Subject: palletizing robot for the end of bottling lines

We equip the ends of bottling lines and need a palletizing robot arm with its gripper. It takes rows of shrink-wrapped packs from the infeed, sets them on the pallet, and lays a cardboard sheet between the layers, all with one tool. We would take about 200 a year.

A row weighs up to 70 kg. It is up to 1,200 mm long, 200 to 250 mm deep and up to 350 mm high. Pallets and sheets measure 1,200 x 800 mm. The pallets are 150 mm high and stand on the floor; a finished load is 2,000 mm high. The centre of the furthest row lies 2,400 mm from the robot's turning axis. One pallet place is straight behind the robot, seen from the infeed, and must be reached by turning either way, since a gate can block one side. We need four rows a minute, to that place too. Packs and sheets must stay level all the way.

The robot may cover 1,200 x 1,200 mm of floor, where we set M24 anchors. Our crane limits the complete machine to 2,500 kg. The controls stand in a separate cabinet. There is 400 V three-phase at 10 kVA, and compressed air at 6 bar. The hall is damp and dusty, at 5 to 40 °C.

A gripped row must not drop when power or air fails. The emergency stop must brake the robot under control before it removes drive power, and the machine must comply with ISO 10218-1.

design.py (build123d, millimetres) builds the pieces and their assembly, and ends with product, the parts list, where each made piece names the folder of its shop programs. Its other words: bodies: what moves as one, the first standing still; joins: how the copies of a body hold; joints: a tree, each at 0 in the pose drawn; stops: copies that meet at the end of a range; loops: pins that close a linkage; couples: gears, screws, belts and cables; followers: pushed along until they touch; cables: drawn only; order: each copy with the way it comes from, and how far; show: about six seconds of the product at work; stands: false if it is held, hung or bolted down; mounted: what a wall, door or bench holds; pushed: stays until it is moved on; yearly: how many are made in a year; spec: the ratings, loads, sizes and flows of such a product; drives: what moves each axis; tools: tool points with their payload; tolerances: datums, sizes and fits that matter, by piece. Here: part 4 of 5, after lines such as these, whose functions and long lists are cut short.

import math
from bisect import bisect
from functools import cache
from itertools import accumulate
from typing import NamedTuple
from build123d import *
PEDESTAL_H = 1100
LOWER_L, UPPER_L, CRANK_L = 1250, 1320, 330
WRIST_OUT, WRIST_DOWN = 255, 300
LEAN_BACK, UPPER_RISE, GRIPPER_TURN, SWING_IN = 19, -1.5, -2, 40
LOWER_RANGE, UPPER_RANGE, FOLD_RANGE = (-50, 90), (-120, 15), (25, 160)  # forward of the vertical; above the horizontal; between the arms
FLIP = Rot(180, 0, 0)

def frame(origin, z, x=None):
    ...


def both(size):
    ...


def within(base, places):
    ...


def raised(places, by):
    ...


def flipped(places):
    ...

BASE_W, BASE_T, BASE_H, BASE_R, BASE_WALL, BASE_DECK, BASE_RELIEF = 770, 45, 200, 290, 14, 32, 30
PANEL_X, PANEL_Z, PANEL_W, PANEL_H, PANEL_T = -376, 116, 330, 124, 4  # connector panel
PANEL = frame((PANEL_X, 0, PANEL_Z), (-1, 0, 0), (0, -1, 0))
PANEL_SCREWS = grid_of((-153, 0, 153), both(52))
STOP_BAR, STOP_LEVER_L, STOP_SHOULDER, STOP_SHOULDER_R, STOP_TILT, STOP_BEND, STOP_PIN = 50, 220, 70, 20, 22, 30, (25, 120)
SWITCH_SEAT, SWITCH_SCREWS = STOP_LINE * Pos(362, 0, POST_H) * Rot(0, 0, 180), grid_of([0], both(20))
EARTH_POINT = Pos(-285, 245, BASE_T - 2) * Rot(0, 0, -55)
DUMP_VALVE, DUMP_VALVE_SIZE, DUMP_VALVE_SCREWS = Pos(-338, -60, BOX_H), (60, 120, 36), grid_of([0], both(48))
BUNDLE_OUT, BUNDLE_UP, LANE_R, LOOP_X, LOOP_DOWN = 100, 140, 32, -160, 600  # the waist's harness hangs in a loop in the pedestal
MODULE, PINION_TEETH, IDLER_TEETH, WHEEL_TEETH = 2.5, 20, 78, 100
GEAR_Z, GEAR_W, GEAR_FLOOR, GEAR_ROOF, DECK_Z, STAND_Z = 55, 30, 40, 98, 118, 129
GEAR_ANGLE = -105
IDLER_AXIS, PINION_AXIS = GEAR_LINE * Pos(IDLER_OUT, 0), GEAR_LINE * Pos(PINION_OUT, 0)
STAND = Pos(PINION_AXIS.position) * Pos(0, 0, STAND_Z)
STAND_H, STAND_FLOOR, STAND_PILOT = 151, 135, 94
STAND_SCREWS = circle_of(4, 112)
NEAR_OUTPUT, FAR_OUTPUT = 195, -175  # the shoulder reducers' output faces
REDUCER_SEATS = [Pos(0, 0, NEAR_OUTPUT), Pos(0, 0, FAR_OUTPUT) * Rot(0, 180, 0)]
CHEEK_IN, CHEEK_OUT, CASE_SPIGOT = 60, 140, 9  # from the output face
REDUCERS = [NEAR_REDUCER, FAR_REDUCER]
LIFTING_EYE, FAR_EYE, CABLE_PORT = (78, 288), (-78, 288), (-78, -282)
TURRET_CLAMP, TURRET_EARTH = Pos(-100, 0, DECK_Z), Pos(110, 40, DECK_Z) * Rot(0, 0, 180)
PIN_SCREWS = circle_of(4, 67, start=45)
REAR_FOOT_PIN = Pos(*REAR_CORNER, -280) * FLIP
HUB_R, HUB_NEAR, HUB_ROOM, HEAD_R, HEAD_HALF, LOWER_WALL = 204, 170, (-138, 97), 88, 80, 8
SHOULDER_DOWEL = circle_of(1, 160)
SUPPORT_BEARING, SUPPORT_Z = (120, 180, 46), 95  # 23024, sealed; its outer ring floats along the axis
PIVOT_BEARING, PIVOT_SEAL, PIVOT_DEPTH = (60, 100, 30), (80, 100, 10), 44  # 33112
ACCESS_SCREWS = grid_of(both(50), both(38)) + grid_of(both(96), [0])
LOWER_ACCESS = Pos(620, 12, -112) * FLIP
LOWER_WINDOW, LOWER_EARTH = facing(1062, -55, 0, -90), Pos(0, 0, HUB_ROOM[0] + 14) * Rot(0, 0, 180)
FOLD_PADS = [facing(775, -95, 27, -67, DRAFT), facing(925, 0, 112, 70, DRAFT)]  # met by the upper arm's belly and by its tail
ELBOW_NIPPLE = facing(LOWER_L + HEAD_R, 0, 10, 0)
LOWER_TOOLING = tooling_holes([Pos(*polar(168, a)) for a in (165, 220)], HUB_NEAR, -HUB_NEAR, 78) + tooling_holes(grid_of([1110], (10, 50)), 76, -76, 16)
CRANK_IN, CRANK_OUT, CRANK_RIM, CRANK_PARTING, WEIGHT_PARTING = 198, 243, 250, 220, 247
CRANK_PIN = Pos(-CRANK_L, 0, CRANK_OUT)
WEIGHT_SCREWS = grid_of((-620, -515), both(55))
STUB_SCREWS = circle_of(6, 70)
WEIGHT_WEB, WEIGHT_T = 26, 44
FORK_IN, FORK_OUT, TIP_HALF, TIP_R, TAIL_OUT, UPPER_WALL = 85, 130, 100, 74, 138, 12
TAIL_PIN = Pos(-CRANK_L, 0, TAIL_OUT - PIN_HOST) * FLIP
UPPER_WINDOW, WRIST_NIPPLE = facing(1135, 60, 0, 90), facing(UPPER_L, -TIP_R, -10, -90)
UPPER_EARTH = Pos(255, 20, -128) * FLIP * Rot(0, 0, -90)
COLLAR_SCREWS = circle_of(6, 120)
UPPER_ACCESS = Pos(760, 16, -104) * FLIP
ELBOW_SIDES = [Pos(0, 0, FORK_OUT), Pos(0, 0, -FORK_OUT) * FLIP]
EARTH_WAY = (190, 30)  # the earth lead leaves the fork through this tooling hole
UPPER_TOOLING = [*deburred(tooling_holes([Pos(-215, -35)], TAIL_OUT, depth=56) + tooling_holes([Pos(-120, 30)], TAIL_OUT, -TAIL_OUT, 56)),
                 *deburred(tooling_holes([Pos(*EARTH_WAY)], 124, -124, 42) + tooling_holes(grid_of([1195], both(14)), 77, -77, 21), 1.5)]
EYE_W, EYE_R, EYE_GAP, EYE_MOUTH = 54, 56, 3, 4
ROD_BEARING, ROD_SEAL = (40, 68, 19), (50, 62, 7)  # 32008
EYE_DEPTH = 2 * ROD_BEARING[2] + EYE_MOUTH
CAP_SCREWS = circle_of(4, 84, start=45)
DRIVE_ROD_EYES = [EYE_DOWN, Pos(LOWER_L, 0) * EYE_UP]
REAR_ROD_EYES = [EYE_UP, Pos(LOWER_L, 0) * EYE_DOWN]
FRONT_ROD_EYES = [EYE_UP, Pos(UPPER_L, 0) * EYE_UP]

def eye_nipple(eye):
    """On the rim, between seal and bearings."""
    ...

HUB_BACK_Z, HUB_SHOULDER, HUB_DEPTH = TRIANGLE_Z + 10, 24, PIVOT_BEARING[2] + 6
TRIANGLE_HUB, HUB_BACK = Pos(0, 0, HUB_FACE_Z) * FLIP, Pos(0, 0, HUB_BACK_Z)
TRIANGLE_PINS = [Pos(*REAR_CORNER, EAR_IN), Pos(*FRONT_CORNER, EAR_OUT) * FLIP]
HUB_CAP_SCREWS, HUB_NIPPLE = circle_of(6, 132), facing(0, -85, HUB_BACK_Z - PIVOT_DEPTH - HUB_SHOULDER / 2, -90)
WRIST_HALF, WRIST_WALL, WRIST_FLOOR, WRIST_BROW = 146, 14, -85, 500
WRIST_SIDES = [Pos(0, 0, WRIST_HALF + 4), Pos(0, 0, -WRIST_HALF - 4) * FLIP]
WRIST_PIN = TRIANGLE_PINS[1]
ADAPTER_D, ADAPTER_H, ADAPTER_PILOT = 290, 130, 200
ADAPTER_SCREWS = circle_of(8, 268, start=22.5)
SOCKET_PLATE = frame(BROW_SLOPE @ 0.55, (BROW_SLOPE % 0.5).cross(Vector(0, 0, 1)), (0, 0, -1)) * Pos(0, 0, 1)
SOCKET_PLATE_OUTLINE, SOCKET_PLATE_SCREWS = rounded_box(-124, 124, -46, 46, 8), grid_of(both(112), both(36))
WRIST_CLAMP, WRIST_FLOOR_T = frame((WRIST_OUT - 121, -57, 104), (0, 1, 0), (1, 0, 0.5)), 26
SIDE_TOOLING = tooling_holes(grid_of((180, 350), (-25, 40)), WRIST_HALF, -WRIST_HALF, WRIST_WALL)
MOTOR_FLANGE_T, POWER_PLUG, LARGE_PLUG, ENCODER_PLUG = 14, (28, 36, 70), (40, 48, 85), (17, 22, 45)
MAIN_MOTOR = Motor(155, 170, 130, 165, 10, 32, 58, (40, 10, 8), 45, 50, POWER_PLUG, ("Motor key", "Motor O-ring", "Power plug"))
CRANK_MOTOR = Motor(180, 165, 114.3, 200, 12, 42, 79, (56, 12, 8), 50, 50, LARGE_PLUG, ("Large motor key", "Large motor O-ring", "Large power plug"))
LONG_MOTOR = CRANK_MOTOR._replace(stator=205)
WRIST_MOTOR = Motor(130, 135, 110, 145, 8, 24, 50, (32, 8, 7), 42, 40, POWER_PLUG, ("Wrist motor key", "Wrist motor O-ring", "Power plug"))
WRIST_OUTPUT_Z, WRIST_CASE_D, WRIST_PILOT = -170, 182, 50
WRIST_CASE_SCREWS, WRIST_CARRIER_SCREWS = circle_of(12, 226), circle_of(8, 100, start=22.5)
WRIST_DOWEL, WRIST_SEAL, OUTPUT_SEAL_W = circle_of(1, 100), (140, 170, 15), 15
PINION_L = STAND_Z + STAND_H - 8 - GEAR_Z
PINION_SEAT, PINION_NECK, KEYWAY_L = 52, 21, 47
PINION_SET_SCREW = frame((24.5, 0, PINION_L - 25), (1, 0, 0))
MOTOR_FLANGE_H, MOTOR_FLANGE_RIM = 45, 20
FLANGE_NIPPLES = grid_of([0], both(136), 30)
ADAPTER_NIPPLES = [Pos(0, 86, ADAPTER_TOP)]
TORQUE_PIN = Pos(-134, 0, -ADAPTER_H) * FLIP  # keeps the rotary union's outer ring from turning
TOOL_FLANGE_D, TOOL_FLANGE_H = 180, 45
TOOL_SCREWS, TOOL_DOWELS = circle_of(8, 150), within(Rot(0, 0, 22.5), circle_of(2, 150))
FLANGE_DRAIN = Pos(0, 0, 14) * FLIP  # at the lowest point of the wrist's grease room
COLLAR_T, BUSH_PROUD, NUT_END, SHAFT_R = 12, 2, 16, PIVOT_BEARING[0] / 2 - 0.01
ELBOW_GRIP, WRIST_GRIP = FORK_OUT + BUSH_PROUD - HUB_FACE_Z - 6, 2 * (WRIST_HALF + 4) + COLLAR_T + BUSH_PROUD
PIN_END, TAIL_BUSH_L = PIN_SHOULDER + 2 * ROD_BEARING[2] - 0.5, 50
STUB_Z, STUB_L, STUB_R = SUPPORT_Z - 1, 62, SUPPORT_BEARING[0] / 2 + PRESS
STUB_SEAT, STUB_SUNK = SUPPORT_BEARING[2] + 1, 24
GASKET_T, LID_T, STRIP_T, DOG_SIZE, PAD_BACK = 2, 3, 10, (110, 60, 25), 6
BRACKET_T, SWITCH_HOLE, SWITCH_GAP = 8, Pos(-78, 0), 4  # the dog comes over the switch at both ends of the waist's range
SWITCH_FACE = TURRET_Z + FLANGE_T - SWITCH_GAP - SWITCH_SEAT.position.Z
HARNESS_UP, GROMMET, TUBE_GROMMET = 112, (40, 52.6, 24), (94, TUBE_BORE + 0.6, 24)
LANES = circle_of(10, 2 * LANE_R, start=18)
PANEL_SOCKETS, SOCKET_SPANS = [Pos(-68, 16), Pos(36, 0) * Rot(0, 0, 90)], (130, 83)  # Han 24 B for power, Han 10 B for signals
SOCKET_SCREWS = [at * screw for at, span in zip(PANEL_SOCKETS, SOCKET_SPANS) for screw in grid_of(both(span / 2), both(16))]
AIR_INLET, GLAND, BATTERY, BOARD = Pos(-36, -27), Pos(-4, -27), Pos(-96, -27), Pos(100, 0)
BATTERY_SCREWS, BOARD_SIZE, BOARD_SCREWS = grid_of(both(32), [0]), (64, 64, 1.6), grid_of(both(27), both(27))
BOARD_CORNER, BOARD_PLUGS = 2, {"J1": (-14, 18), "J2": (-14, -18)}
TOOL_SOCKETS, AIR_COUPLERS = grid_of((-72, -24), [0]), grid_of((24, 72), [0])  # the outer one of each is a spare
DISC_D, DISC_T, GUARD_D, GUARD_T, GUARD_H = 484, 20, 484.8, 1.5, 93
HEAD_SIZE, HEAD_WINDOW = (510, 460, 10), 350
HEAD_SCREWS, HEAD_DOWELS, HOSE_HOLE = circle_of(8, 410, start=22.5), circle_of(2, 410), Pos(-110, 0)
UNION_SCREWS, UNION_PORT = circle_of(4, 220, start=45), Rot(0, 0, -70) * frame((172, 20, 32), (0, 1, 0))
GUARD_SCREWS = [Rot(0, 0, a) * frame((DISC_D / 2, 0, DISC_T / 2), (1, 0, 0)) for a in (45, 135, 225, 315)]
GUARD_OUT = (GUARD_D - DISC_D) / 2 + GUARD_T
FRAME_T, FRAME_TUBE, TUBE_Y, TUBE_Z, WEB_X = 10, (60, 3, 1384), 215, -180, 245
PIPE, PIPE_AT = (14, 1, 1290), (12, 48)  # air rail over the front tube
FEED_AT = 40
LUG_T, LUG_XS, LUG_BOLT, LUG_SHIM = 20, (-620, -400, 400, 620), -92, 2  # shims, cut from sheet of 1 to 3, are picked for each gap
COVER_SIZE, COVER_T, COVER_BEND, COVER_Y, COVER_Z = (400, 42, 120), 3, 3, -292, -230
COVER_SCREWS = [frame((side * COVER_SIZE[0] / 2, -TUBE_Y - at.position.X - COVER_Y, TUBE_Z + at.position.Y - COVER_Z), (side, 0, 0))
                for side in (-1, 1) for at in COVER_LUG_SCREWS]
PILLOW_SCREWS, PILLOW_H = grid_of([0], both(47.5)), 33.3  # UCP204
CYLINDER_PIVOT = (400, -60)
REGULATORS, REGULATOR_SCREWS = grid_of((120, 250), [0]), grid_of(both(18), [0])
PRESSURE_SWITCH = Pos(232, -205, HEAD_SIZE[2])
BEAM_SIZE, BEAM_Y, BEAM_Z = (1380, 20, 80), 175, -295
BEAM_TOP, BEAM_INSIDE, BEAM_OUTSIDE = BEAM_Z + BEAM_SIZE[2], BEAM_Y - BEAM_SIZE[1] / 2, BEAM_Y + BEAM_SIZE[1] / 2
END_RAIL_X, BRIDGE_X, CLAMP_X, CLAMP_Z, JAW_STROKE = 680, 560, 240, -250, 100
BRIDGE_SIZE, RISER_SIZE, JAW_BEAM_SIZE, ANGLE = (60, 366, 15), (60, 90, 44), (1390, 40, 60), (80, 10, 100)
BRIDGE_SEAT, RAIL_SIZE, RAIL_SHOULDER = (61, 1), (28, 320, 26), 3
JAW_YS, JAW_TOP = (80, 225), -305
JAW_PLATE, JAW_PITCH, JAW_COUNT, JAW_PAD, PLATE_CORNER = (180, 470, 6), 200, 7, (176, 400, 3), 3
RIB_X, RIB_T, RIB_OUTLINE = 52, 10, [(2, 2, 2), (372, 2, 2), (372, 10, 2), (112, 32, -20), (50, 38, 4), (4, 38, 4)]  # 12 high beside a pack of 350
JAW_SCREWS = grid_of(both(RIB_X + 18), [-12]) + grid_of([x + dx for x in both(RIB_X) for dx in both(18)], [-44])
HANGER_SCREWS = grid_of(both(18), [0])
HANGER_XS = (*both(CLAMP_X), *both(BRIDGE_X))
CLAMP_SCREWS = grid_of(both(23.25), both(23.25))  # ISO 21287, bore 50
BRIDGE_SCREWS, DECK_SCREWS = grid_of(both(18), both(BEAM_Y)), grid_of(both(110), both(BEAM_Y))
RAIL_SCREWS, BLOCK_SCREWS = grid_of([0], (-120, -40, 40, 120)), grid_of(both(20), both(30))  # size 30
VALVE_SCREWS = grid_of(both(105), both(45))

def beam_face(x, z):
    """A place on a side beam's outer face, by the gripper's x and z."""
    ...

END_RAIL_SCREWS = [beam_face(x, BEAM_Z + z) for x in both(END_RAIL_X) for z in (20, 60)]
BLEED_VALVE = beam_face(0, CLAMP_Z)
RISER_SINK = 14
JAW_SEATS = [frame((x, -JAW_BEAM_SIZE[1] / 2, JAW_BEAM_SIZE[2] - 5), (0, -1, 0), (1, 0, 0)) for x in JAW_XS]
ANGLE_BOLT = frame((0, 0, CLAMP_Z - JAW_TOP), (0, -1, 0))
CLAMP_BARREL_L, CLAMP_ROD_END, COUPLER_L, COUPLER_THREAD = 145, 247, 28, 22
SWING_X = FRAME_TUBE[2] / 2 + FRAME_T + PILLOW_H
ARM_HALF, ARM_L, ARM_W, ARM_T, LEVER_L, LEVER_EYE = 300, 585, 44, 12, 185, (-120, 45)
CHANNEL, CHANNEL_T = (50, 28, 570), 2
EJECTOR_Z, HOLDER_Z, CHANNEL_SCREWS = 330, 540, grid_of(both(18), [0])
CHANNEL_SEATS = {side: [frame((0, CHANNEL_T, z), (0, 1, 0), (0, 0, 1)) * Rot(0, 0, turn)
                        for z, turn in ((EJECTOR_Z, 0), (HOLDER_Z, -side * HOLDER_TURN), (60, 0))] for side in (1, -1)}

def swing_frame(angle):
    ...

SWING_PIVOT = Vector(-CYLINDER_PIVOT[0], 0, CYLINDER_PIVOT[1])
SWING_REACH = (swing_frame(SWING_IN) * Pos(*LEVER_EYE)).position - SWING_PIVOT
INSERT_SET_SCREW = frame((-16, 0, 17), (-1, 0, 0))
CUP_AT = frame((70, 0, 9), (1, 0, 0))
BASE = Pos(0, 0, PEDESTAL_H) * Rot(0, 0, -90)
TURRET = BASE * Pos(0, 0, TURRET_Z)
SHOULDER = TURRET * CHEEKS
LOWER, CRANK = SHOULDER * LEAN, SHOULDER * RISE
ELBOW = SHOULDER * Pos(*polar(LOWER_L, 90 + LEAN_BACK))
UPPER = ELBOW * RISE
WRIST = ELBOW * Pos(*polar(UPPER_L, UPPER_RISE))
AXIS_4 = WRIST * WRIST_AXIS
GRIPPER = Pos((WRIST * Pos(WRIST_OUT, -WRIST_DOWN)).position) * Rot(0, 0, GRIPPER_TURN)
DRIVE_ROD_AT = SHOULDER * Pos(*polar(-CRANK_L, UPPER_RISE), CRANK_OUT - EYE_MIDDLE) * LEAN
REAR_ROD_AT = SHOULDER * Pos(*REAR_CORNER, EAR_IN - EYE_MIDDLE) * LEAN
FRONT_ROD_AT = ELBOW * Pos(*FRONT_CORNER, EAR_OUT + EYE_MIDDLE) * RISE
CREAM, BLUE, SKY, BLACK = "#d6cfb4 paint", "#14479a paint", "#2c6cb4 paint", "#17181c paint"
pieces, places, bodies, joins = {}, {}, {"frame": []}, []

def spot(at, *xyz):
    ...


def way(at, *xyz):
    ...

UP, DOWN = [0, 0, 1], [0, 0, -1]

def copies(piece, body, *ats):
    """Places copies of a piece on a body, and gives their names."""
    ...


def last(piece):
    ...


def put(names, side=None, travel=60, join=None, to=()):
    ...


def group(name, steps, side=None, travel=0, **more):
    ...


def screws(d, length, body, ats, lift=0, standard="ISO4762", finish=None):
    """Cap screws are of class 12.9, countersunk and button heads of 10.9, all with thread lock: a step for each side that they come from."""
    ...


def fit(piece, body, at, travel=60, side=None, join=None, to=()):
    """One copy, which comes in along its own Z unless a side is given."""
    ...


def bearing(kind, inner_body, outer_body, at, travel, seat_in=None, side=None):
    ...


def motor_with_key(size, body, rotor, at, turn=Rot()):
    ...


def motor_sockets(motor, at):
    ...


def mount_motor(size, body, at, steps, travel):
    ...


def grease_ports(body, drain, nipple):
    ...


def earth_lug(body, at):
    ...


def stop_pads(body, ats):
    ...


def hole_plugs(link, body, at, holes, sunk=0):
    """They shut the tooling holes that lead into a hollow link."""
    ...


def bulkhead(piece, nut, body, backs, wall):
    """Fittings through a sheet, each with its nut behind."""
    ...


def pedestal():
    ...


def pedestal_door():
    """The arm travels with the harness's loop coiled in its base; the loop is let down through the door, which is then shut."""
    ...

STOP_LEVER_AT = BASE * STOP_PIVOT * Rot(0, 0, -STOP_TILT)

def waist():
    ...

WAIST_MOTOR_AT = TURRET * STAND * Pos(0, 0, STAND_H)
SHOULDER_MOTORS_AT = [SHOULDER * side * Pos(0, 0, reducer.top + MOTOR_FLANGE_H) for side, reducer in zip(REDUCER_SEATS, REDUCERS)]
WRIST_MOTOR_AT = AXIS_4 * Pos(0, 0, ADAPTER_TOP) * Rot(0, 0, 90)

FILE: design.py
def waist_motor():
    mesh = Rot(0, 0, GEAR_ANGLE % (360 / PINION_TEETH))
    pinion = WAIST_MOTOR_AT * mesh * Pos(0, 0, -8 - PINION_L)
    steps = [*motor_with_key("Main", "turret", "rotor 1", WAIST_MOTOR_AT, mesh),
             *group("pinion", put(copies("Pinion", "rotor 1", pinion)) + bearing("Pinion", "rotor 1", "turret", pinion * Pos(0, 0, PINION_SEAT), 190),
                    DOWN, 60),
             *screws(6, 6, "rotor 1", [pinion * PINION_SET_SCREW], 0.5, "ISO4026")]
    joins.append(["Pinion bearing inner-1", "Pinion-1", "press"])  # the outer ring slides, so the motor lifts out with its pinion
    return [*fit("Stand O-ring", "turret", TURRET * STAND * Pos(0, 0, -4.8)), *fit("Motor stand", "turret", TURRET * STAND),
            *screws(10, 150, "turret", within(TURRET * STAND, STAND_SCREWS), STAND_FLOOR),
            *mount_motor("Main", "turret", WAIST_MOTOR_AT, steps, 240)]


def pivot_bearings(link, body, shaft_body, at, half, spacer):
    """Two tapered bearings back to back, their spacer and their seals, in the head of a link."""
    steps = []
    for side in (at, at * FLIP):
        steps += bearing("Pivot", shaft_body, body, side * Pos(0, 0, half - PIVOT_DEPTH), 50, link)
        steps += fit("Pivot seal", body, side * Pos(0, 0, half - 2) * FLIP, 20, way(side), "press", [link])
        if side is at:
            steps += fit(spacer, shaft_body, at * Pos(0, 0, PIVOT_DEPTH - half), 2 * half, way(at * FLIP))
    return steps


def access_cover(body, at):
    lid = put(copies("Access cover", body, at)) + fit("Harness clamp", body, at * FLIP, 10) + screws(8, 16, body, [at], LID_T, "ISO7380")
    return group("access cover", lid, way(at), 150) + screws(6, 12, body, within(at, ACCESS_SCREWS), LID_T)


SHOULDER_GEAR, ARM_GEAR, WRIST_GEAR = (34, 125), (34, 175), (22, 155)  # stem and length of the input gears


def shoulder_drive(k, link, link_at, size, rotor, gear, lengths):
    """Reducer, motor flange and motor of one side. lengths: of the screws through carrier, case and input gear."""
    reducer, motor_at, body = REDUCERS[k], SHOULDER_MOTORS_AT[k], link.lower()
    name, output, case = reducer.name, link_at * REDUCER_SEATS[k], SHOULDER * REDUCER_SEATS[k]
    flange, inward = case * Pos(0, 0, reducer.top), way(case * FLIP)
    parts = copies(f"{name} reducer carrier", body, output) + copies(f"{name} reducer case", "turret", case)
    unit = [*put(parts), *fit(f"{name} output seal", "turret", case * Pos(0, 0, 6), 40, inward, "press", parts[1:]),
            *fit("Carrier O-ring", body, output * Pos(0, 0, 1.55), 20, inward),
            *fit(f"{name} case O-ring", "turret", flange * Pos(0, 0, CASE_SPIGOT / 2), 20, join="press", to=parts[1:])]
    motor = motor_with_key(size, "turret", rotor, motor_at) + fit(f"{name} input gear", rotor, motor_at, 80, inward)
    return [*fit("Dowel", body, output * SHOULDER_DOWEL[0] * Pos(0, 0, -12), 170, join="press", to=[f"{link}-1"]),
            *group("shoulder reducer", unit, way(case), 160),
            *screws(16, lengths[0], body, within(output, reducer.carrier_screws), reducer.length - 25),
            *fit(("Motor flange", "Long motor flange")[k], "turret", flange),
            *screws(12, lengths[1], "turret", within(flange, reducer.case_screws), MOTOR_FLANGE_RIM, finish=CREAM),
            *grease_ports("turret", *within(flange, FLANGE_NIPPLES)),
            *mount_motor(size, "turret", motor_at, motor + screws(12, lengths[2], rotor, [motor_at * FLIP], gear[1]), 200)]


def shoulder():
    """The far drive locates the arm. The near case has play in its cheek: it finds its place on the support bearing, and is tightened last.
    Each motor flange is centred on its case and clear of the cheek, so the motor goes with the case."""
    stub, inward = CRANK * Pos(0, 0, STUB_Z), way(CRANK * FLIP)
    crank = [*put(copies("Crank", "crank", CRANK)), *fit("Crank stub", "crank", stub, 20, inward),
             *screws(10, 55, "crank", within(stub, flipped(STUB_SCREWS)), -STUB_SUNK),
             *bearing("Support", "crank", "lower arm", LOWER * Pos(0, 0, SUPPORT_Z), 60, side=inward)]
    joins.append(["Support bearing inner-1", "Crank stub-1", "press"])
    arm = [*put(copies("Lower arm", "lower arm", LOWER)), *earth_lug("lower arm", LOWER * LOWER_EARTH),
           *pivot_bearings("Lower arm-1", "lower arm", "upper arm", UPPER, HEAD_HALF, "Elbow spacer"),
           *fit("Pivot nipple", "lower arm", LOWER * ELBOW_NIPPLE, 10), *stop_pads("lower arm", within(LOWER, FOLD_PADS)),
           *fit("Edge guard", "lower arm", LOWER * LOWER_WINDOW, join="press", to=["Lower arm-1"]),
           *hole_plugs("Lower arm-1", "lower arm", LOWER, LOWER_TOOLING[-4:], 2),
           *group("crank", crank, way(CRANK), 80)]
    steps = group("lower arm", arm, UP, 500)
    steps += shoulder_drive(1, "Lower arm", LOWER, "Long", "rotor 2", ARM_GEAR, (160, 90, 120))
    steps += shoulder_drive(0, "Crank", CRANK, "Crank", "rotor 3", SHOULDER_GEAR, (130, 65, 65))
    for side, output in ((Pos(), NEAR_OUTPUT), (FLIP, FAR_OUTPUT)):
        steps += fit("Grommet", "turret", SHOULDER * Pos(*CABLE_PORT, output) * side * Pos(0, 0, 107), join="press", to=["Turret-1"])
    return steps


def pivot_cover(body, side, collar=0):
    return fit("Pivot cover", body, side * Pos(0, 0, collar), 30) + screws(8, 40 if collar else 20, body, within(side, COLLAR_SCREWS), collar + 8)


def elbow():
    (near, far), hub, back = within(UPPER, ELBOW_SIDES), ELBOW * TRIANGLE_HUB, ELBOW * HUB_BACK
    triangle = [*put(copies("Triangle", "triangle", ELBOW)), *fit("Pivot nipple", "triangle", ELBOW * HUB_NIPPLE, 10),
                *bearing("Pivot", "upper arm", "triangle", back * Pos(0, 0, -PIVOT_DEPTH), 50, "Triangle-1"),
                *fit("Cone spacer", "upper arm", hub * Pos(0, 0, -HUB_DEPTH - HUB_SHOULDER), 70),
                *bearing("Pivot", "upper arm", "triangle", hub * Pos(0, 0, -HUB_DEPTH), 50, "Triangle-1"),
                *fit("Pivot seal", "triangle", back * Pos(0, 0, -2) * FLIP, 20, way(back), "press", ["Triangle-1"])]
    return [*fit("Upper arm", "upper arm", UPPER, 300, way(LOWER, 1, 0, 0)), *earth_lug("upper arm", UPPER * UPPER_EARTH),
            *fit("Edge guard", "upper arm", UPPER * UPPER_WINDOW, join="press", to=["Upper arm-1"]),
            *fit("Pivot nipple", "upper arm", UPPER * WRIST_NIPPLE, 10), *hole_plugs("Upper arm-1", "upper arm", UPPER, UPPER_TOOLING[-4:], 2),
            *fit("Pivot bush", "upper arm", near, 70), *fit("Pivot collar", "upper arm", far, 70),
            *screws(8, 30, "upper arm", within(far, COLLAR_SCREWS), COLLAR_T),
            *group("triangle", triangle + fit("Hub spacer", "upper arm", far * Pos(0, 0, COLLAR_T), 30, way(near))
                   + fit("Elbow shaft", "upper arm", near * Pos(0, 0, BUSH_PROUD - ELBOW_GRIP), 400, way(far)), way(far), 330),
            *fit("Locknut", "upper arm", near * Pos(0, 0, BUSH_PROUD), 25), *pivot_cover("upper arm", near),
            *fit("Hub cap", "triangle", hub, 20), *screws(8, 30, "triangle", within(hub, HUB_CAP_SCREWS), 10)]


def pinned_rod(piece, at, eyes, hosts, side):
    """A rod with its bearings and seals, and at each end the pin, keeper and cap. hosts: (body, the pin's place).
    In the upper arm's forked tail the pin runs on through an open cap, and a bush carries it in the second cheek."""
    body, steps = piece.lower(), []
    link = put(copies(piece, body, at))
    for local, (host, pin) in zip(eyes, hosts):
        eye, forked = at * local, host == "upper arm"
        mouth = eye * Pos(0, 0, -EYE_MOUTH)
        link += fit("Rod seal", body, eye * Pos(0, 0, 0.5 - EYE_W), 20, way(pin), "press", [last(piece)])
        link += fit("Pivot nipple", body, at * eye_nipple(local), 10)
        for z in (-EYE_DEPTH, ROD_BEARING[2] - EYE_DEPTH):
            link += bearing("Rod", host, body, eye * Pos(0, 0, z), 50, last(piece))
        cap = fit("Rod shim", body, mouth, 15) + fit("Seal cap" if forked else "Rod cap", body, eye, 15)
        cap += [step for screw in CAP_SCREWS for step in screws(6, 16, body, [eye * screw], 5)]
        steps += fit("Tail pin" if forked else "Rod pin", host, pin, 160 if forked else 105) + screws(6, 20, host, within(pin, PIN_SCREWS), 8, "ISO10642")
        if forked:
            link += cap + fit("Rod seal", body, eye * Pos(0, 0, 0.5 + ROD_SEAL[2]) * FLIP, 20, way(eye), "press", ["Seal cap-1"])
            steps += fit("Tail bush", host, mouth)
        keeper = mouth * Pos(0, 0, TAIL_BUSH_L * forked)
        steps += fit("Keeper", host, keeper, 15) + screws(10, 25, host, [keeper], 9, "ISO10642") + ([] if forked else cap)
    return group(body, link, side, 200) + steps


def counterweight():
    return fit("Counterweight", "crank", CRANK, 100, UP) + screws(20, 60, "crank", within(CRANK, WEIGHT_SCREWS), CRANK_OUT + WEIGHT_WEB - 2)


def wrist():
    (near, far), case = within(WRIST, WRIST_SIDES), AXIS_4 * Pos(0, 0, WRIST_OUTPUT_Z)
    motor = motor_with_key("Wrist", "wrist", "rotor 4", WRIST_MOTOR_AT) + fit("Wrist input gear", "rotor 4", WRIST_MOTOR_AT, 60, DOWN)
    reducer = put(copies("Wrist reducer case", "wrist", case) + copies("Wrist reducer carrier", "gripper", GRIPPER * Pos(0, 0, TOOL_FLANGE_H)))
    reducer += fit("Wrist output seal", "wrist", case * Pos(0, 0, 4), 30, DOWN, "press", ["Wrist reducer case-1"])
    reducer += fit("Wrist O-ring", "wrist", case * Pos(0, 0, 74))
    flange = [*put(copies("Tool flange", "gripper", GRIPPER)), *fit("Drain plug", "gripper", GRIPPER * FLANGE_DRAIN, 30),
              *fit("Tool locator", "gripper", GRIPPER * WRIST_DOWEL[0] * Pos(0, 0, TOOL_FLANGE_H - 12), 20, join="press", to=["Tool flange-1"]),
              *fit("Flange O-ring", "gripper", GRIPPER * Pos(0, 0, TOOL_FLANGE_H + 1.2), 20)]
    heads = within(AXIS_4, flipped(raised(ADAPTER_SCREWS, -ADAPTER_H)))
    sockets, pins = WRIST * SOCKET_PLATE, within(GRIPPER, flipped(raised(TOOL_DOWELS, 12)))
    outlets = [*put(copies("Socket plate", "wrist", sockets)), *bulkhead("Tool socket", "Socket nut", "wrist", within(sockets, TOOL_SOCKETS), LID_T),
               *bulkhead("Air coupler", "Coupler nut", "wrist", within(sockets, AIR_COUPLERS), LID_T)]
    steps = [*put(copies("Wrist housing", "wrist", WRIST)),
             *hole_plugs("Wrist housing-1", "wrist", WRIST, SIDE_TOOLING),
             *fit("Wrist adapter", "wrist", AXIS_4, 30, DOWN),
             *put(copies("Adapter washer", "wrist", *heads), DOWN, 10), *screws(10, 150, "wrist", heads, 2),
             *group("wrist reducer", reducer, DOWN, 80), *screws(10, 40, "wrist", within(case, flipped(WRIST_CASE_SCREWS)), -40),
             *fit("Grease nipple", "wrist", AXIS_4 * ADAPTER_NIPPLES[0], 12),
             *fit("Torque pin", "wrist", AXIS_4 * TORQUE_PIN * Pos(0, 0, -15), 20, join="press", to=["Wrist adapter-1"]),
             *mount_motor("Wrist", "wrist", WRIST_MOTOR_AT, motor + screws(8, 120, "rotor 4", [WRIST_MOTOR_AT * FLIP], WRIST_GEAR[1]), 420),
             *fit("Harness clamp", "wrist", WRIST * WRIST_CLAMP, 300), *screws(8, 40, "wrist", [WRIST * WRIST_CLAMP * FLIP], WRIST_FLOOR_T),
             *group("tool flange", flange, DOWN, 20), *screws(12, 50, "gripper", within(GRIPPER, flipped(WRIST_CARRIER_SCREWS)), -14),
             *fit("Dowel", "gripper", pins[0], 30, join="press", to=["Tool flange-1"]),
             *fit("Tool locator", "gripper", pins[1], 30, join="press", to=["Tool flange-1"]),
             *group("sockets", outlets, way(sockets), 20), *screws(6, 12, "wrist", within(sockets, SOCKET_PLATE_SCREWS), LID_T)]
    return [*pivot_bearings("Upper arm-1", "upper arm", "wrist", WRIST, TIP_HALF, "Wrist spacer"),
            *group("wrist", steps, way(WRIST, 1, 0, 0), 200),
            *fit("Pivot bush", "wrist", near, 70), *fit("Pivot collar", "wrist", far, 70),
            *fit("Wrist shaft", "wrist", near * Pos(0, 0, BUSH_PROUD - WRIST_GRIP), 360, way(far)),
            *fit("Locknut", "wrist", near * Pos(0, 0, BUSH_PROUD), 25), *pivot_cover("wrist", near), *pivot_cover("wrist", far, COLLAR_T)]


PANEL_BACK = BASE * PANEL * Pos(0, 0, 0.85 * GASKET_T)
PANEL_FRONT = PANEL_BACK * Pos(0, 0, PANEL_T)


def connector_panel():
    board, battery, sockets = PANEL_BACK * BOARD * FLIP, PANEL_BACK * BATTERY * FLIP, within(PANEL_FRONT, PANEL_SOCKETS)
    steps = [*put(copies("Connector panel", "frame", PANEL_BACK)),
             *put(copies("Board post", "frame", *within(board, BOARD_SCREWS)), way(board), 10),
             *fit("Battery board", "frame", board * Pos(0, 0, 10)), *screws(3, 6, "frame", within(board, BOARD_SCREWS), 10 + BOARD_SIZE[2]),
             *fit("Encoder battery", "frame", battery), *screws(4, 8, "frame", within(battery, BATTERY_SCREWS), 4),
             *bulkhead("Air coupler", "Coupler nut", "frame", [PANEL_BACK * AIR_INLET], PANEL_T),
             *bulkhead("Cable gland", "Gland nut", "frame", [PANEL_BACK * GLAND], PANEL_T),
             *fit("Panel power socket", "frame", sockets[0]), *fit("Panel socket", "frame", sockets[1]),
             *screws(4, 8, "frame", within(PANEL_FRONT, SOCKET_SCREWS), 4)]
    return [*fit("Panel gasket", "frame", BASE * PANEL), *group("panel", steps, way(PANEL_FRONT), 60),
            *screws(6, 16, "frame", within(PANEL_FRONT, PANEL_SCREWS)),
            *fit("Panel power plug", "frame", sockets[0]), *fit("Panel plug", "frame", sockets[1])]


ENDS = [GRIPPER, GRIPPER * Rot(0, 0, 180)]  # left end and front side; right end and rear side


def on_tube(end, x):
    """A place on a frame tube: X outward, Y up, Z along the tube."""
    return end * frame((x, -TUBE_Y, TUBE_Z), (-1, 0, 0), (0, -1, 0))


def gripper_frame():
    """MAG welded in a jig, then painted."""
    steps = put(copies("Head plate", "gripper", GRIPPER * Pos(0, 0, -DISC_T - HEAD_SIZE[2])))
    webs = copies("Frame web", "gripper", *(end * frame((FRAME_T / 2 - WEB_X, 0, 0), (-1, 0, 0), (0, -1, 0)) for end in ENDS))
    steps += put(webs, DOWN, 30, "weld", ["Head plate-1"])
    for end, web in zip(ENDS, webs):
        steps += fit("Cylinder lug", "gripper", end * frame((-WEB_X - FRAME_T / 2, -FRAME_T / 2, CYLINDER_PIVOT[1]), (0, 1, 0), (-1, 0, 0)), 30,
                     way(end, -1, 0, 0), "weld", [web])
    steps += fit("Regulator bar", "gripper", REGULATOR_BAR, 30, way(GRIPPER, -1, 0, 0), "weld", webs[:1])
    inside = COVER_SIZE[0] / 2 - COVER_T
    steps += put(copies("Cover lug", "gripper", on_tube(GRIPPER, inside), on_tube(GRIPPER, FRAME_T - inside)), DOWN, 60, "weld", ["Frame tube-1"])
    for end in ENDS:
        steps += fit("Frame tube", "gripper", on_tube(end, FRAME_TUBE[2] / 2), 1000, join="weld", to=webs)
        tube = [last("Frame tube")]
        for x in sorted(LUG_XS, key=abs):
            steps += fit("Beam lug", "gripper", on_tube(end, x + LUG_T / 2), 320, way(end, x, 0, 0), "weld", tube)
        if end is GRIPPER:
            steps += fit("Rail saddle", "gripper", RAIL_AT * Pos(0, 0, FEED_AT), 80, way(GRIPPER, 0, -1, 0), "clamp", ["Air rail-1"])
            steps += fit("Air rail", "gripper", RAIL_AT * Pos(0, 0, -PIPE[2] / 2), 1400)
        for x in (-FRAME_TUBE[2] / 2, FRAME_TUBE[2] / 2 + FRAME_T):
            steps += fit("Tube end plate", "gripper", on_tube(end, x), 20, way(end, x, 0, 0), "weld", tube)
    return steps


REGULATOR_BAR = GRIPPER * frame((-WEB_X - FRAME_T / 2, -90, -55), (0, -1, 0), (-1, 0, 0))


def jaw_row(body, at):
    """A jaw beam with its plates. The ribs are TIG welded before the pads are glued on."""
    steps = put(copies("Jaw beam", body, at))
    for place in within(at, JAW_SEATS):
        jaw = put(copies("Jaw plate", body, place))
        ribs = [place * frame((x + RIB_T / 2, 0, JAW_PLATE[2]), (-1, 0, 0), (0, -1, 0)) for x in both(RIB_X)]
        jaw += put(copies("Jaw rib", body, *ribs), way(place), 20, "weld", [last("Jaw plate")])
        jaw += fit("Jaw pad", body, place * Pos(0, 2 - JAW_PLATE[1], -JAW_PAD[2]), 20, way(place * FLIP), "glue", [last("Jaw plate")])
        steps += group("jaw plate", jaw, way(place), 30)
    return steps + screws(8, 20, body, [at * place * screw for place in JAW_SEATS for screw in JAW_SCREWS], JAW_PLATE[2])


CLAMPS_AT = [GRIPPER * frame((x, -BEAM_INSIDE, CLAMP_Z), (0, 1, 0), (1, 0, 0)) for x in both(CLAMP_X)]


def clamp():
    front, rear = (end * Pos(0, -BEAM_Y, BEAM_Z) for end in ENDS)
    moving = GRIPPER * Pos(0, JAW_YS[0], JAW_TOP - JAW_BEAM_SIZE[2])
    fixed = ENDS[1] * Pos(0, -JAW_YS[1], JAW_TOP - JAW_BEAM_SIZE[2])
    deck = GRIPPER * Pos(0, 0, BEAM_TOP)
    steps = put(copies("Front beam", "gripper", front)) + fit("Bleed valve", "gripper", front * BLEED_VALVE, 25)
    for x, at in zip(both(CLAMP_X), CLAMPS_AT):
        angle = GRIPPER * Pos(x, JAW_YS[0] + 40, JAW_TOP) * Rot(0, 0, 180)
        steps += put(copies("Clamp cylinder barrel", "gripper", at) + copies("Clamp cylinder rod", "jaw", at), way(at))
        steps += screws(8, 35, "gripper", within(front * beam_face(x, CLAMP_Z), CLAMP_SCREWS), 0, "ISO10642")
        steps += fit("Rod coupler", "jaw", at * Pos(0, 0, CLAMP_ROD_END), 20)
        steps += fit("Jaw angle", "jaw", angle, 100, way(at)) + screws(10, 30, "jaw", [angle * ANGLE_BOLT])
    steps += put(copies("End rail", "gripper", *(GRIPPER * Pos(x, 0, BEAM_Z) * Rot(0, 0, 90) for x in both(END_RAIL_X))), UP, 100)
    steps += screws(8, 40, "gripper", within(front, END_RAIL_SCREWS))
    steps += fit("Rear beam", "gripper", rear, 100) + screws(8, 40, "gripper", within(rear, END_RAIL_SCREWS))
    for x in both(BRIDGE_X):
        bridge, riser = deck * Pos(x, 0, -BRIDGE_SEAT[1]), GRIPPER * Pos(x, JAW_YS[0], JAW_TOP)
        guide = put(copies("Guide bridge", "gripper", bridge)) + fit("Guide rail", "gripper", bridge * Pos(0, 0, -RAIL_SIZE[2]), 20, DOWN)
        guide += screws(8, 30, "gripper", within(bridge, flipped(RAIL_SCREWS)), 16)
        guide += fit("Guide block", "jaw", riser * Pos(0, 0, RISER_SIZE[2]), 200, way(GRIPPER, 0, 1, 0))
        guide += fit("Jaw riser", "jaw", riser, 20, DOWN) + screws(8, 40, "jaw", within(riser, flipped(BLOCK_SCREWS)), -RISER_SINK)
        steps += group("guide", guide, UP, 120) + screws(8, 30, "gripper", within(bridge, BRIDGE_SCREWS), BRIDGE_SIZE[2])
    hangers = [GRIPPER * Pos(x, BEAM_OUTSIDE, JAW_TOP) for x in HANGER_XS]
    steps += put(copies("Jaw angle", "gripper", *hangers), way(GRIPPER, 0, 1, 0))
    steps += screws(10, 30, "gripper", [at * ANGLE_BOLT * FLIP for at in hangers], ANGLE[1])
    valves = put(copies("Valve deck", "gripper", deck)) + fit("Valve terminal", "gripper", deck * Pos(0, 0, 4))
    steps += group("valves", valves + screws(6, 16, "gripper", within(deck, flipped(VALVE_SCREWS))), UP, 60)
    steps += screws(6, 16, "gripper", within(deck, DECK_SCREWS), 4)
    steps = group("clamp", steps, DOWN, 200)
    steps += put(copies("Lug shim", "gripper", *(beam * beam_face(x, TUBE_Z + LUG_BOLT) for beam in (front, rear) for x in LUG_XS)), DOWN, 80)
    steps += screws(10, 55, "gripper", [on_tube(end, x) * frame((6, LUG_BOLT, 0), (1, 0, 0)) for end in ENDS for x in LUG_XS])
    for body, at in (("jaw", moving), ("gripper", fixed)):
        steps += group("jaw row", jaw_row(body, at), DOWN, 40)
        for x in HANGER_XS:
            steps += screws(10, 80 if body == "jaw" and abs(x) == BRIDGE_X else 70, body, within(at * Pos(x, 0), flipped(HANGER_SCREWS)))
    return steps


def channel_at(swing, side):
    return swing * frame((ARM_L - CHANNEL[2], (ARM_W + CHANNEL[0]) / 2, side * ARM_HALF), (1, 0, 0), (0, side, 0))


def swing_cylinder_at(end):
    return end * frame(SWING_PIVOT, SWING_REACH, Vector(0, 1, 0).cross(SWING_REACH))

def sheet_arms(end, hand):
    body, swing, outward = f"{hand} arms", end * swing_frame(SWING_IN), way(end, -1, 0, 0)
    shaft = put(copies("Swing lever", body, swing * Pos(0, 0, -FRAME_T / 2)))
    shaft += fit("Swing shaft", body, swing, 330, join="weld", to=[last("Swing lever")])
    shaft += fit("Tie rod", body, swing * Pos(-LEVER_L, 0), 330, join="weld", to=[last("Swing lever")])
    steps, bolts = [], []
    for side, face in ((1, swing), (-1, swing * FLIP)):
        pillow, insert = end * frame((PILLOW_H - SWING_X, -side * TUBE_Y, TUBE_Z), (-1, 0, 0), (0, 1, 0)), face * Pos(0, 0, TUBE_Y)
        shaft += put(copies("Pillow block", "gripper", pillow) + copies("Pillow insert", body, insert), way(face), 130)
        shaft += screws(6, 6, body, [insert * INSERT_SET_SCREW], 0, "ISO4026")
        bolts += within(pillow, PILLOW_SCREWS)
        channel = channel_at(swing, side)
        arm = put(copies("Swing arm", body, face * Pos(0, 0, ARM_HALF)))
        arm += fit("Arm channel", body, channel, 20, way(swing, 0, 1, 0), "weld", [last("Swing arm")])
        for piece, at in zip(("Ejector", "Cup holder", "Line filter"), within(channel, CHANNEL_SEATS[side])):
            arm += fit(piece, body, at, 40) + screws(4, 10, body, within(at, flipped(CHANNEL_SCREWS)), CHANNEL_T, "ISO7380")
        arm += fit("Suction cup", body, channel * CHANNEL_SEATS[side][1] * CUP_AT, 20, join="press", to=[last("Cup holder")])
        washers = [face * Pos(x, 0, ARM_HALF + ARM_T) for x in (0, -LEVER_L)]
        steps += group("sheet arm", arm, way(face), 30) + put(copies("Arm washer", body, *washers), way(face), 10)
        steps += screws(8, 16, body, washers[:1], 2, "ISO7380") + screws(8, 25, body, washers[1:], 2, "ISO7380")
    cylinder = swing_cylinder_at(end)
    steps += put(copies("Swing cylinder barrel", f"{hand} barrel", cylinder) + copies("Swing cylinder rod", f"{hand} piston", cylinder), UP, 60)
    for part, reach in (("barrel", 0), ("piston", SWING_REACH.length)):
        pin = cylinder * frame((0, 0, reach), (0, 1, 0), (1, 0, 0))
        steps += fit("Clevis pin", f"{hand} {part}", pin, 30)
        steps += fit("Pin clip", f"{hand} {part}", pin * Pos(0, 0, -11.12), 20, way(pin, -1, 0, 0), "snap", [last("Clevis pin")])
    return group("swing shaft", shaft, outward, 60) + screws(10, 30, "gripper", bolts, 15) + steps


RAIL_AT, UNION_AT = on_tube(GRIPPER, 0) * Pos(*PIPE_AT), AXIS_4 * Pos(0, 0, -WRIST_DOWN - WRIST_FLOOR)


def gripper():
    disc, cover = GRIPPER * Pos(0, 0, -DISC_T), GRIPPER * Pos(0, COVER_Y, COVER_Z)
    steps = gripper_frame()
    for end in (RAIL_AT, RAIL_AT * FLIP):
        steps += fit("Rail tee", "gripper", end * Pos(0, 0, PIPE[2] / 2 - 15), 17, join="clamp", to=["Air rail-1"])
    for at in within(REGULATOR_BAR, REGULATORS):
        steps += fit("Regulator", "gripper", at * Pos(0, 0, FRAME_T) * Rot(0, 0, 180), 20)
        steps += screws(4, 20, "gripper", within(at, REGULATOR_SCREWS), FRAME_T + 15)
    steps += clamp() + sheet_arms(ENDS[0], "left") + sheet_arms(ENDS[1], "right")
    steps += fit("Valve cover", "gripper", cover, 50, way(cover, 0, -1, 0)) + screws(6, 10, "gripper", within(cover, COVER_SCREWS), 0, "ISO7380")
    steps += fit("Pressure switch", "gripper", disc * Pos(0, 0, -HEAD_SIZE[2]) * PRESSURE_SWITCH, 15)
    adapter = [*put(copies("Tool adapter", "gripper", disc)),
               *put(copies("Rotary union rotor", "gripper", GRIPPER) + copies("Rotary union stator", "wrist", UNION_AT), UP, 20),
               *screws(6, 30, "gripper", within(disc, flipped(UNION_SCREWS)))]
    for pin, at in zip(("Dowel", "Tool locator"), within(disc, flipped(raised(HEAD_DOWELS, 12)))):
        adapter += fit(pin, "gripper", at, 30, join="press", to=["Tool adapter-1"])
    return [*group("adapter", adapter, DOWN, 80), *screws(10, 40, "gripper", within(disc, flipped(TOOL_SCREWS))),
            *fit("Hose guard", "gripper", disc, 110, DOWN), *screws(6, 10, "gripper", within(disc, GUARD_SCREWS), GUARD_OUT, "ISO7380"),
            *group("gripper", steps, DOWN, 150),
            *({"put": step["put"], "path": [[0, 0, 110], [round(2 * v, 1) for v in at.position]]}
              for at in HEAD_SCREWS for step in screws(10, 30, "gripper", [GRIPPER * at]))]


order = pedestal() + waist() + shoulder() + elbow()
order += pinned_rod("Drive rod", DRIVE_ROD_AT, DRIVE_ROD_EYES, [("crank", CRANK * CRANK_PIN), ("upper arm", UPPER * TAIL_PIN)],
                    way(DRIVE_ROD_AT, 0, 1, 0))
order += pinned_rod("Rear rod", REAR_ROD_AT, REAR_ROD_EYES, [("turret", SHOULDER * REAR_FOOT_PIN), ("triangle", ELBOW * TRIANGLE_PINS[0])],
                    way(REAR_ROD_AT, 0, 1, 0))
order += counterweight() + waist_motor() + wrist()
order += pinned_rod("Front rod", FRONT_ROD_AT, FRONT_ROD_EYES, [("triangle", ELBOW * TRIANGLE_PINS[1]), ("wrist", WRIST * WRIST_PIN)], UP)
order += connector_panel() + access_cover("lower arm", LOWER * LOWER_ACCESS) + access_cover("upper arm", UPPER * UPPER_ACCESS)
order += pedestal_door() + gripper()


# ---------------------------------------------------------------- Cables and air
# The controller stands in its own cabinet (400 V three-phase, 10 kVA); two conduits and an air hose reach the base.
#   Motor power: four amplifiers, 400 V; 12 A (36 peak) on axis 1, 26 (65) on axis 2, 21 (52) on axis 3, 4 (12) on axis 4. From the Panel power
#     socket, axes 2 and 3 run on 70 A poles and 4 x 6 mm2 to a Large power plug; axes 1 and 4 on 40 A poles and 4 x 4 or 4 x 1.5 mm2 to a Power plug.
#   Brakes: 24 V, 1.2 A each, from the cabinet's four brake outputs, on a screened pair in each motor's power cable.
#   Encoders: 5 V, 0.15 A each, from the servo board. Panel socket, then one cable to each Encoder plug.
#   Encoder backup: 3.6 V, under 1 mA, from the Encoder battery through the Battery board to the Panel socket.
#   Signals: 24 V, 2 A, from the I/O board through the Panel socket, to the Waist switch, and through the arms, a Tool socket and the Rotary union
#     to the Valve terminal, whose inputs read the Pressure switch and the cylinders' switches.
#   Air: 6 bar in 12 mm tube, through the Dump valve, the arms and the Rotary union to the Valve terminal. Check valves keep a gripped row held
#     when the air is off, until the Bleed valve is pushed. One Regulator sets the clamp's pressure and one the sheet arms'.
#     A valve feeds the Air rail and its four ejectors.
#   Earth: 10 mm2 from the cabinet to the Earth lug on the base; each motor's own earth core bonds turret and wrist, and 6 mm2 runs on from
#     the turret's lug to those of both arms.
#   Stop: buttons, gate and light curtain brake the axes on their motors (category 1); after 1 s two monitored contactors in the cabinet cut
#     the amplifiers and drop the brakes. The same circuit cuts the valves' 24 V and the Dump valve's, which shuts off the air and vents the line.
cables = []
AIR = "#2f7fd0 plastic"


def cable(d, *points, finish="black rubber"):
    """points: (body, the frame that the point is given in, point, direction)."""
    cables.append({"d": d, "finish": finish, "through": [[body, spot(at, *xyz), way(at, *along)] for body, at, xyz, along in points]})


def up_the_waist(start, lane):
    """From the back of the connector panel through the base's clamp, round the loop, and up the cable tube to the turret's clamp.
    The rising leg is 1.15 m long, so half a turn twists it by under 160 degrees a metre."""
    x, y, _ = LANES[lane].position
    return [("frame", start, (0, 0, 0), DOWN), *(("frame", BASE, (LOOP_X - x, y, z), DOWN) for z in (BASE_H - BASE_DECK - BUNDLE_UP + 10, -LOOP_DOWN)),
            ("frame", BASE, (LOOP_X / 2, y, LOOP_X / 2 - x - LOOP_DOWN), (1, 0, 0)), ("frame", BASE, (x, y, -LOOP_DOWN), UP),
            *(("turret", TURRET, (x, y, DECK_Z + BUNDLE_UP + z), UP) for z in both(10))]


def power_pin(k):
    return PANEL_FRONT * PANEL_SOCKETS[0] * Pos(24 * k - 36, 0, -18)


def signal_pin(k):
    return PANEL_FRONT * PANEL_SOCKETS[1] * Pos(9 * k - 27, 0, -18)


def out_of_cheek(side, dx, dy):
    return [("turret", SHOULDER, (CABLE_PORT[0] + dx, CABLE_PORT[1] + dy, side * z), (0, 0, side)) for z in (225, 340)]


def into(body, plug, length):
    return body, plug, (0, 0, length), (0, 0, -1)


def beside(motor, at, kind, side):
    """Into the angled outlet of a motor's power plug (kind 0) or encoder plug (kind 1), which points to this side of the motor."""
    _, d, length = (motor.plug, ENCODER_PLUG)[kind]
    outlet = (motor_sockets(motor, Pos())[kind] * Pos(0, 0, length - d / 2)).position + Vector(side) * (d / 2 - 2)
    return "turret", at, tuple(outlet), tuple(-Vector(side))


def through_arms(z):
    """Clamped behind both access covers and in the wrist, and guarded in both windows; the waves between the clamps are the slack for shoulder, elbow and wrist pivot."""
    on = (1, 0, 0)
    return [("turret", SHOULDER, (-50, -150, z), (0.4, 1, 0)), ("lower arm", LOWER, (150, 20, z), on), ("lower arm", LOWER, (400, -80, z), on),
            ("lower arm", LOWER * LOWER_ACCESS * FLIP, (0, 0, HARNESS_UP + z), on), ("lower arm", LOWER, (760, -45, z), on),
            ("lower arm", LOWER, (930, 95, z), on), ("lower arm", LOWER, (1060, -50, z), (0.5, -1, 0)),
            ("upper arm", UPPER, (190, 45, z), (1, 0.3, 0)), ("upper arm", UPPER, (480, -15, z), on),
            ("upper arm", UPPER * UPPER_ACCESS * FLIP, (0, 0, HARNESS_UP + z), on), ("upper arm", UPPER, (1020, -15, z), on),
            ("upper arm", UPPER, (1138, 62, z), (0.7, 1, 0)), ("wrist", WRIST, (-20, 125 + z, 40 + z), (1, -0.2, 0.3)),
            ("wrist", WRIST * WRIST_CLAMP, (0, 0, HARNESS_UP + z), on), ("wrist", WRIST, (240, 75 + z, 110), (1, 0.3, -0.1))]


for kind, (d, large, pin, plug, dy) in enumerate(((14, 18, power_pin, POWER_PLUG[2], 5), (8, 8, signal_pin, ENCODER_PLUG[2], -10))):
    cable(d, *up_the_waist(pin(2), 5 + kind), *out_of_cheek(1, -10, dy), beside(MAIN_MOTOR, WAIST_MOTOR_AT, kind, (1, 0, 0)))
    cable(large, *up_the_waist(pin(1), 3 + kind), *out_of_cheek(-1, 0, dy), beside(LONG_MOTOR, SHOULDER_MOTORS_AT[1], kind, DOWN))
    cable(large, *up_the_waist(pin(3), 7 + kind), *out_of_cheek(1, 7, dy), beside(CRANK_MOTOR, SHOULDER_MOTORS_AT[0], kind, DOWN))
    cable(min(d, 10), *up_the_waist(pin(0), 2 - kind), *through_arms(13 * kind - 20),
          ("wrist", WRIST, (375, 85 + 35 * kind, 95), (1, 0, 0)), ("wrist", WRIST, (428 - 15 * kind, 85 + 35 * kind, 45), (0, 0, -1)),
          into("wrist", motor_sockets(WRIST_MOTOR, WRIST_MOTOR_AT)[kind], plug))

LUG_END = (-26, 0, 6.5)
cable(5, ("turret", TURRET * TURRET_EARTH, LUG_END, (-1, 0, 0.5)), through_arms(-40)[0], ("lower arm", LOWER, (80, 40, -90), (0.3, -1, -0.5)),
      ("lower arm", LOWER * LOWER_EARTH, LUG_END, (1, 0, 0)))
cable(5, ("lower arm", LOWER * LOWER_EARTH, LUG_END, (-1, 0, 0.3)), *through_arms(-0.5)[2:7], ("upper arm", UPPER, (EARTH_WAY[0] - 50, EARTH_WAY[1], -45), (1, 0, -0.3)),
      *(("upper arm", UPPER, (*EARTH_WAY, -z), DOWN) for z in (FORK_IN, FORK_OUT)), ("upper arm", UPPER, (222, -25, -150), (0.5, -1, 0)),
      ("upper arm", UPPER * UPPER_EARTH, LUG_END, (1, 0, 0)))

# A conduit round the tool's cable and air tube. It ends on the rotary union's standing ring, so nothing winds up as axis 4 turns.
HOSE = [("wrist", WRIST, (535, -30, -35), (-0.2, -1, 0)), ("wrist", WRIST, (445, -200, 50), (-0.4, -0.7, 0.7)),
        ("wrist", UNION_AT * UNION_PORT, (0, 0, 0), DOWN)]
cable(26, *HOSE)
for d, start, lane, z, socket, nose, finish in ((8, signal_pin(4), 0, 6, TOOL_SOCKETS[1], 40, "black rubber"),
                                                (12, PANEL_FRONT * AIR_INLET * Pos(0, 0, -12), 9, 20, AIR_COUPLERS[0], 28, AIR)):
    socket = WRIST * SOCKET_PLATE * socket * Pos(0, 0, LID_T)
    cable(d, *up_the_waist(start, lane), *through_arms(z), ("wrist", WRIST, (335, 135, 90), (1, 0.2, -0.3)),
          ("wrist", socket, (0, 0, -12), (0, 0, 1)), finish=finish)
    cable(d, ("wrist", socket, (0, 0, nose), (0, 0, 1)), *HOSE, finish=finish)
    cable(d, ("gripper", GRIPPER * HOSE_HOLE, (0, z - 13, 0), DOWN), ("gripper", GRIPPER, (-102, z, BEAM_TOP + 30), DOWN), finish=finish)

LEADS = [(32, PANEL_FRONT * PANEL_SOCKETS[0], (0, 0, 110), UP), (32, PANEL_FRONT * PANEL_SOCKETS[1], (0, 0, 110), UP),
         (12, BASE * DUMP_VALVE, (-30, -25, 18), (-1, 0, 0)), (6, BASE * DUMP_VALVE, (-30, 25, 18), (-1, 0, 0)),
         (6, BASE * EARTH_POINT, LUG_END, (-1, 0, 0.3))]
cable(12, ("frame", BASE * DUMP_VALVE, (-15, 60, 18), (0, 1, 0)), ("frame", BASE, (-440, 165, 150), (-0.2, 0, -1)),
      ("frame", PANEL_FRONT * AIR_INLET, (-50, -10, 85), (1, 0, 0)), ("frame", PANEL_FRONT * AIR_INLET, (0, 0, 28), DOWN), finish=AIR)
for k, (d, *start) in enumerate(LEADS):
    lane = BASE * Pos(36 * k, 0, -8 * k)
    cable(d, ("frame", *start), ("frame", lane, (-850, -260, -60), (-0.6, -1, -0.6)), ("frame", lane, (-950, -640, -300), (0, -0.6, -1)),
          ("frame", lane, (-950, -680, -800), DOWN), ("frame", BASE, (-1250, -640 - 36 * k, d / 2 + 1 - PEDESTAL_H), (-1, 0, 0)))
BOARD_TOP = PANEL_BACK * BOARD * FLIP * Pos(0, 0, 10 + BOARD_SIZE[2])
cable(3, ("frame", PANEL_BACK * BATTERY * FLIP, (20, 0, 22), (0, 0, 1)), ("frame", PANEL_BACK, (10, -12, -75), (1, 0, 0)),
      ("frame", BOARD_TOP, (*BOARD_PLUGS["J1"], 0), (0, 0, -1)))
cable(4, ("frame", BOARD_TOP, (*BOARD_PLUGS["J2"], 0), (0, 0, 1)), ("frame", PANEL_BACK, (62, 17, -42), (-1, 0, 0)),
      ("frame", signal_pin(6), (0, 0, 0), (0, 0, 1)))
cable(4, ("frame", BASE * SWITCH_SEAT * SWITCH_HOLE, (0, 0, SWITCH_FACE - 80), DOWN), ("frame", BASE, (-400, -250, 75), (-0.4, 1, -0.2)),
      ("frame", PANEL_FRONT, (36, -52, 55), (-1, 0, 0)), *(("frame", PANEL_FRONT * GLAND, (0, 0, z), DOWN) for z in (24, -14)),
      ("frame", PANEL_FRONT, (16, -5, -55), (1, 1, 0)), ("frame", signal_pin(5), (0, 0, 0), UP))
for side in (-1, 1):  # from the clamp's two ports, behind the check valves, to the bleed valve
    cable(6, ("gripper", GRIPPER, (70 * side, -55, BEAM_TOP + 16), (0, -1, 0)), ("gripper", GRIPPER, (70 * side, -170, BEAM_TOP + 16), (0, -1, 0)),
          ("gripper", GRIPPER, (11 * side, -BEAM_OUTSIDE - 18, CLAMP_Z), (-side, 0, 0)), finish=AIR)

for end, hand in zip(ENDS, ("left", "right")):
    arms, swing, barrel = f"{hand} arms", end * swing_frame(SWING_IN), swing_cylinder_at(end)
    for k, (port, z) in enumerate(((-150, 45), (-35, 160))):
        cable(8, ("gripper", end, (-115, 12 * k - 40, BEAM_TOP + 16), (-1, 0, 0.3)),
              ("gripper", end, (-190, port * (1 if hand == "left" else -1) * 0.7, -170), (-1, 0, 0)),
              ("gripper", end, (-CLAMP_X, port * (1 if hand == "left" else -1), CLAMP_Z + 32), (0, 0, -1)), finish=AIR)
        cable(6, ("gripper", end, (-115, 12 * k + 25, BEAM_TOP + 16), (-1, 0, 0.2)), ("gripper", end, (-330, 40, -160), (-1, 0, 0)),
              (f"{hand} barrel", barrel, (-22, 0, z), (1, 0, 0)), finish=AIR)
    cable(4, ("gripper", end, (-115, 49, BEAM_TOP + 16), (-1, 0, 0.2)), ("gripper", end, (-330, 52, -160), (-1, 0, 0)),
          (f"{hand} barrel", barrel, (-22, 0, 100), (1, 0, 0)))  # to the cylinder's switches
    for side in (1, -1):
        ejector, holder, strainer = within(channel_at(swing, side), CHANNEL_SEATS[side])
        tee = RAIL_AT * (Pos() if hand == "left" else FLIP) * Pos(0, 0, PIPE[2] / 2 + 15)
        out = side if hand == "left" else -side
        cable(6, ("gripper", tee, (15 * out, 0, 0), (out, 0, 0)), ("gripper", end, (-675, -side * 268, -132), (-0.6, -side, -0.3)),
              (arms, strainer, (-95, 0, -15), (0, 0, 1)), (arms, strainer, (-65, 0, 12), (1, 0, 0)), (arms, strainer, (-25, 0, 9), (1, 0, 0)),
              finish=AIR)
        cable(6, (arms, strainer, (25, 0, 9), (1, 0, 0)), (arms, ejector, (-35, 0, 9), (1, 0, 0)), finish=AIR)
        cable(6, (arms, ejector, (35, 0, 9), (1, 0, 0)), (arms, holder, (-25, 0, 9), (1, 0, 0)), finish=AIR)
        # The ejector's release pulse.
        cable(4, (arms, ejector, (0, 0, 18), (0, 0, 1)), (arms, swing, (420, -50, side * (ARM_HALF + 35)), (1, 0, 0)),
              (arms, holder, (0, 0, 18), (0, 0, -1)), finish=AIR)
cable(8, ("gripper", GRIPPER, (-40, -55, BEAM_TOP + 16), (0, -1, 0)), ("gripper", RAIL_AT, (-22, 0, FEED_AT), (1, 0, 0)), finish=AIR)
for k, at in enumerate(within(REGULATOR_BAR, REGULATORS)):
    for port in (0, 1):  # in and out
        cable(8, ("gripper", GRIPPER, (-115, 20 * k + 10 * port - 16, BEAM_TOP + 16), (-1, 0, 0.2)),
              ("gripper", GRIPPER, (-290 - 100 * k, 10 * port - 90, -150), (-1, -0.2, 0)), ("gripper", at, (24 * port - 12, 22, 8), (0, -1, 0)),
              finish=AIR)
cable(14, *(("gripper", GRIPPER, *point) for point in (  # to the clamp's switches, above the packs
    ((-70, 55, BEAM_TOP + 50), (0, 1, 0.5)), ((-100, 225, -128), (-0.3, 1, 0)), ((-205, 330, -130), (-1, 0, 0)), ((-310, 220, -130), (0, -1, 0)),
    ((-330, 0, -200), (0, -1, -0.5)), ((-CLAMP_X - 32, -90, CLAMP_Z), (1, -0.5, 0)))))
for k, (d, finish) in enumerate(((5, "black rubber"), (4, AIR))):  # the pressure switch's lead, and its tube from the clamp's closing port
    cable(d, ("gripper", GRIPPER, (215, -205, 40 - 35 * k), (-1, -0.5, 0)), ("gripper", GRIPPER, (160 + 8 * k, -245, -25), DOWN),
          ("gripper", GRIPPER, (120 + 8 * k, -120, -85), (0, 1, 0)), ("gripper", GRIPPER, (102, -20 - 15 * k, BEAM_TOP + 30), DOWN), finish=finish)


# ---------------------------------------------------------------- Motion
WAIST_RATIO, ARM_RATIO, SHOULDER_RATIO, WRIST_RATIO = 37.34, 183, 192, 81


def hinge(name, on, moves, at, **more):
    return {"name": name, "type": "hinge", "on": on, "moves": moves, "at": spot(at), "axis": way(at), **more}


def loop(first, second, at):
    return {"between": [first, second], "at": spot(at), "axis": way(at)}


# The controller keeps the angle between the arms within FOLD_RANGE, and the gripper off turret and pedestal.
# It also caps the drives' joint draw, so that the whole machine keeps within 10 kVA.
# Just past both ends of its range, axis 1 meets its stop lever; axes 2 and 3 and the angle between the arms meet urethane stops.
joints = [
    hinge("axis 1", "frame", "turret", BASE * Pos(0, 0, BASE_H + 60), range=[-180, 180]),
    hinge("axis 2", "turret", "lower arm", SHOULDER * FLIP, range=[a + LEAN_BACK for a in LOWER_RANGE], after={"axis 3": -15}),
    hinge("axis 3", "turret", "crank", SHOULDER, range=[a - UPPER_RISE for a in UPPER_RANGE], after={"axis 2": 55 + LEAN_BACK}),
    hinge("elbow", "lower arm", "upper arm", ELBOW),
    hinge("crank pin", "crank", "drive rod", DRIVE_ROD_AT),
    hinge("triangle hub", "upper arm", "triangle", ELBOW * Pos(0, 0, HUB_NIPPLE.position.Z)),
    hinge("rear rod foot", "turret", "rear rod", REAR_ROD_AT),
    hinge("wrist pivot", "upper arm", "wrist", WRIST),
    hinge("front rod foot", "triangle", "front rod", FRONT_ROD_AT),
    hinge("axis 4", "wrist", "gripper", GRIPPER * Pos(0, 0, 90), range=[a - GRIPPER_TURN for a in both(360)]),
    hinge("stop lever", "frame", "stop lever", STOP_LEVER_AT, range=[0, 2 * STOP_TILT], holds_by="load"),
    hinge("centre wheel", "turret", "centre wheel", TURRET),
    hinge("idler", "turret", "idler", TURRET * IDLER_AXIS * Pos(0, 0, GEAR_Z + GEAR_W / 2)),
    hinge("rotor 1", "turret", "rotor 1", WAIST_MOTOR_AT),
    hinge("rotor 2", "turret", "rotor 2", SHOULDER_MOTORS_AT[1]),
    hinge("rotor 3", "turret", "rotor 3", SHOULDER_MOTORS_AT[0]),
    hinge("rotor 4", "wrist", "rotor 4", WRIST_MOTOR_AT),
    {**hinge("jaw", "gripper", "jaw", GRIPPER * frame((0, JAW_YS[0], CLAMP_Z), (0, -1, 0)), range=[0, JAW_STROKE]), "type": "slide"},
]
loops = [
    loop("drive rod", "upper arm", DRIVE_ROD_AT * Pos(LOWER_L, 0)),
    loop("rear rod", "triangle", REAR_ROD_AT * Pos(LOWER_L, 0)),
    loop("front rod", "wrist", FRONT_ROD_AT * Pos(UPPER_L, 0)),
]
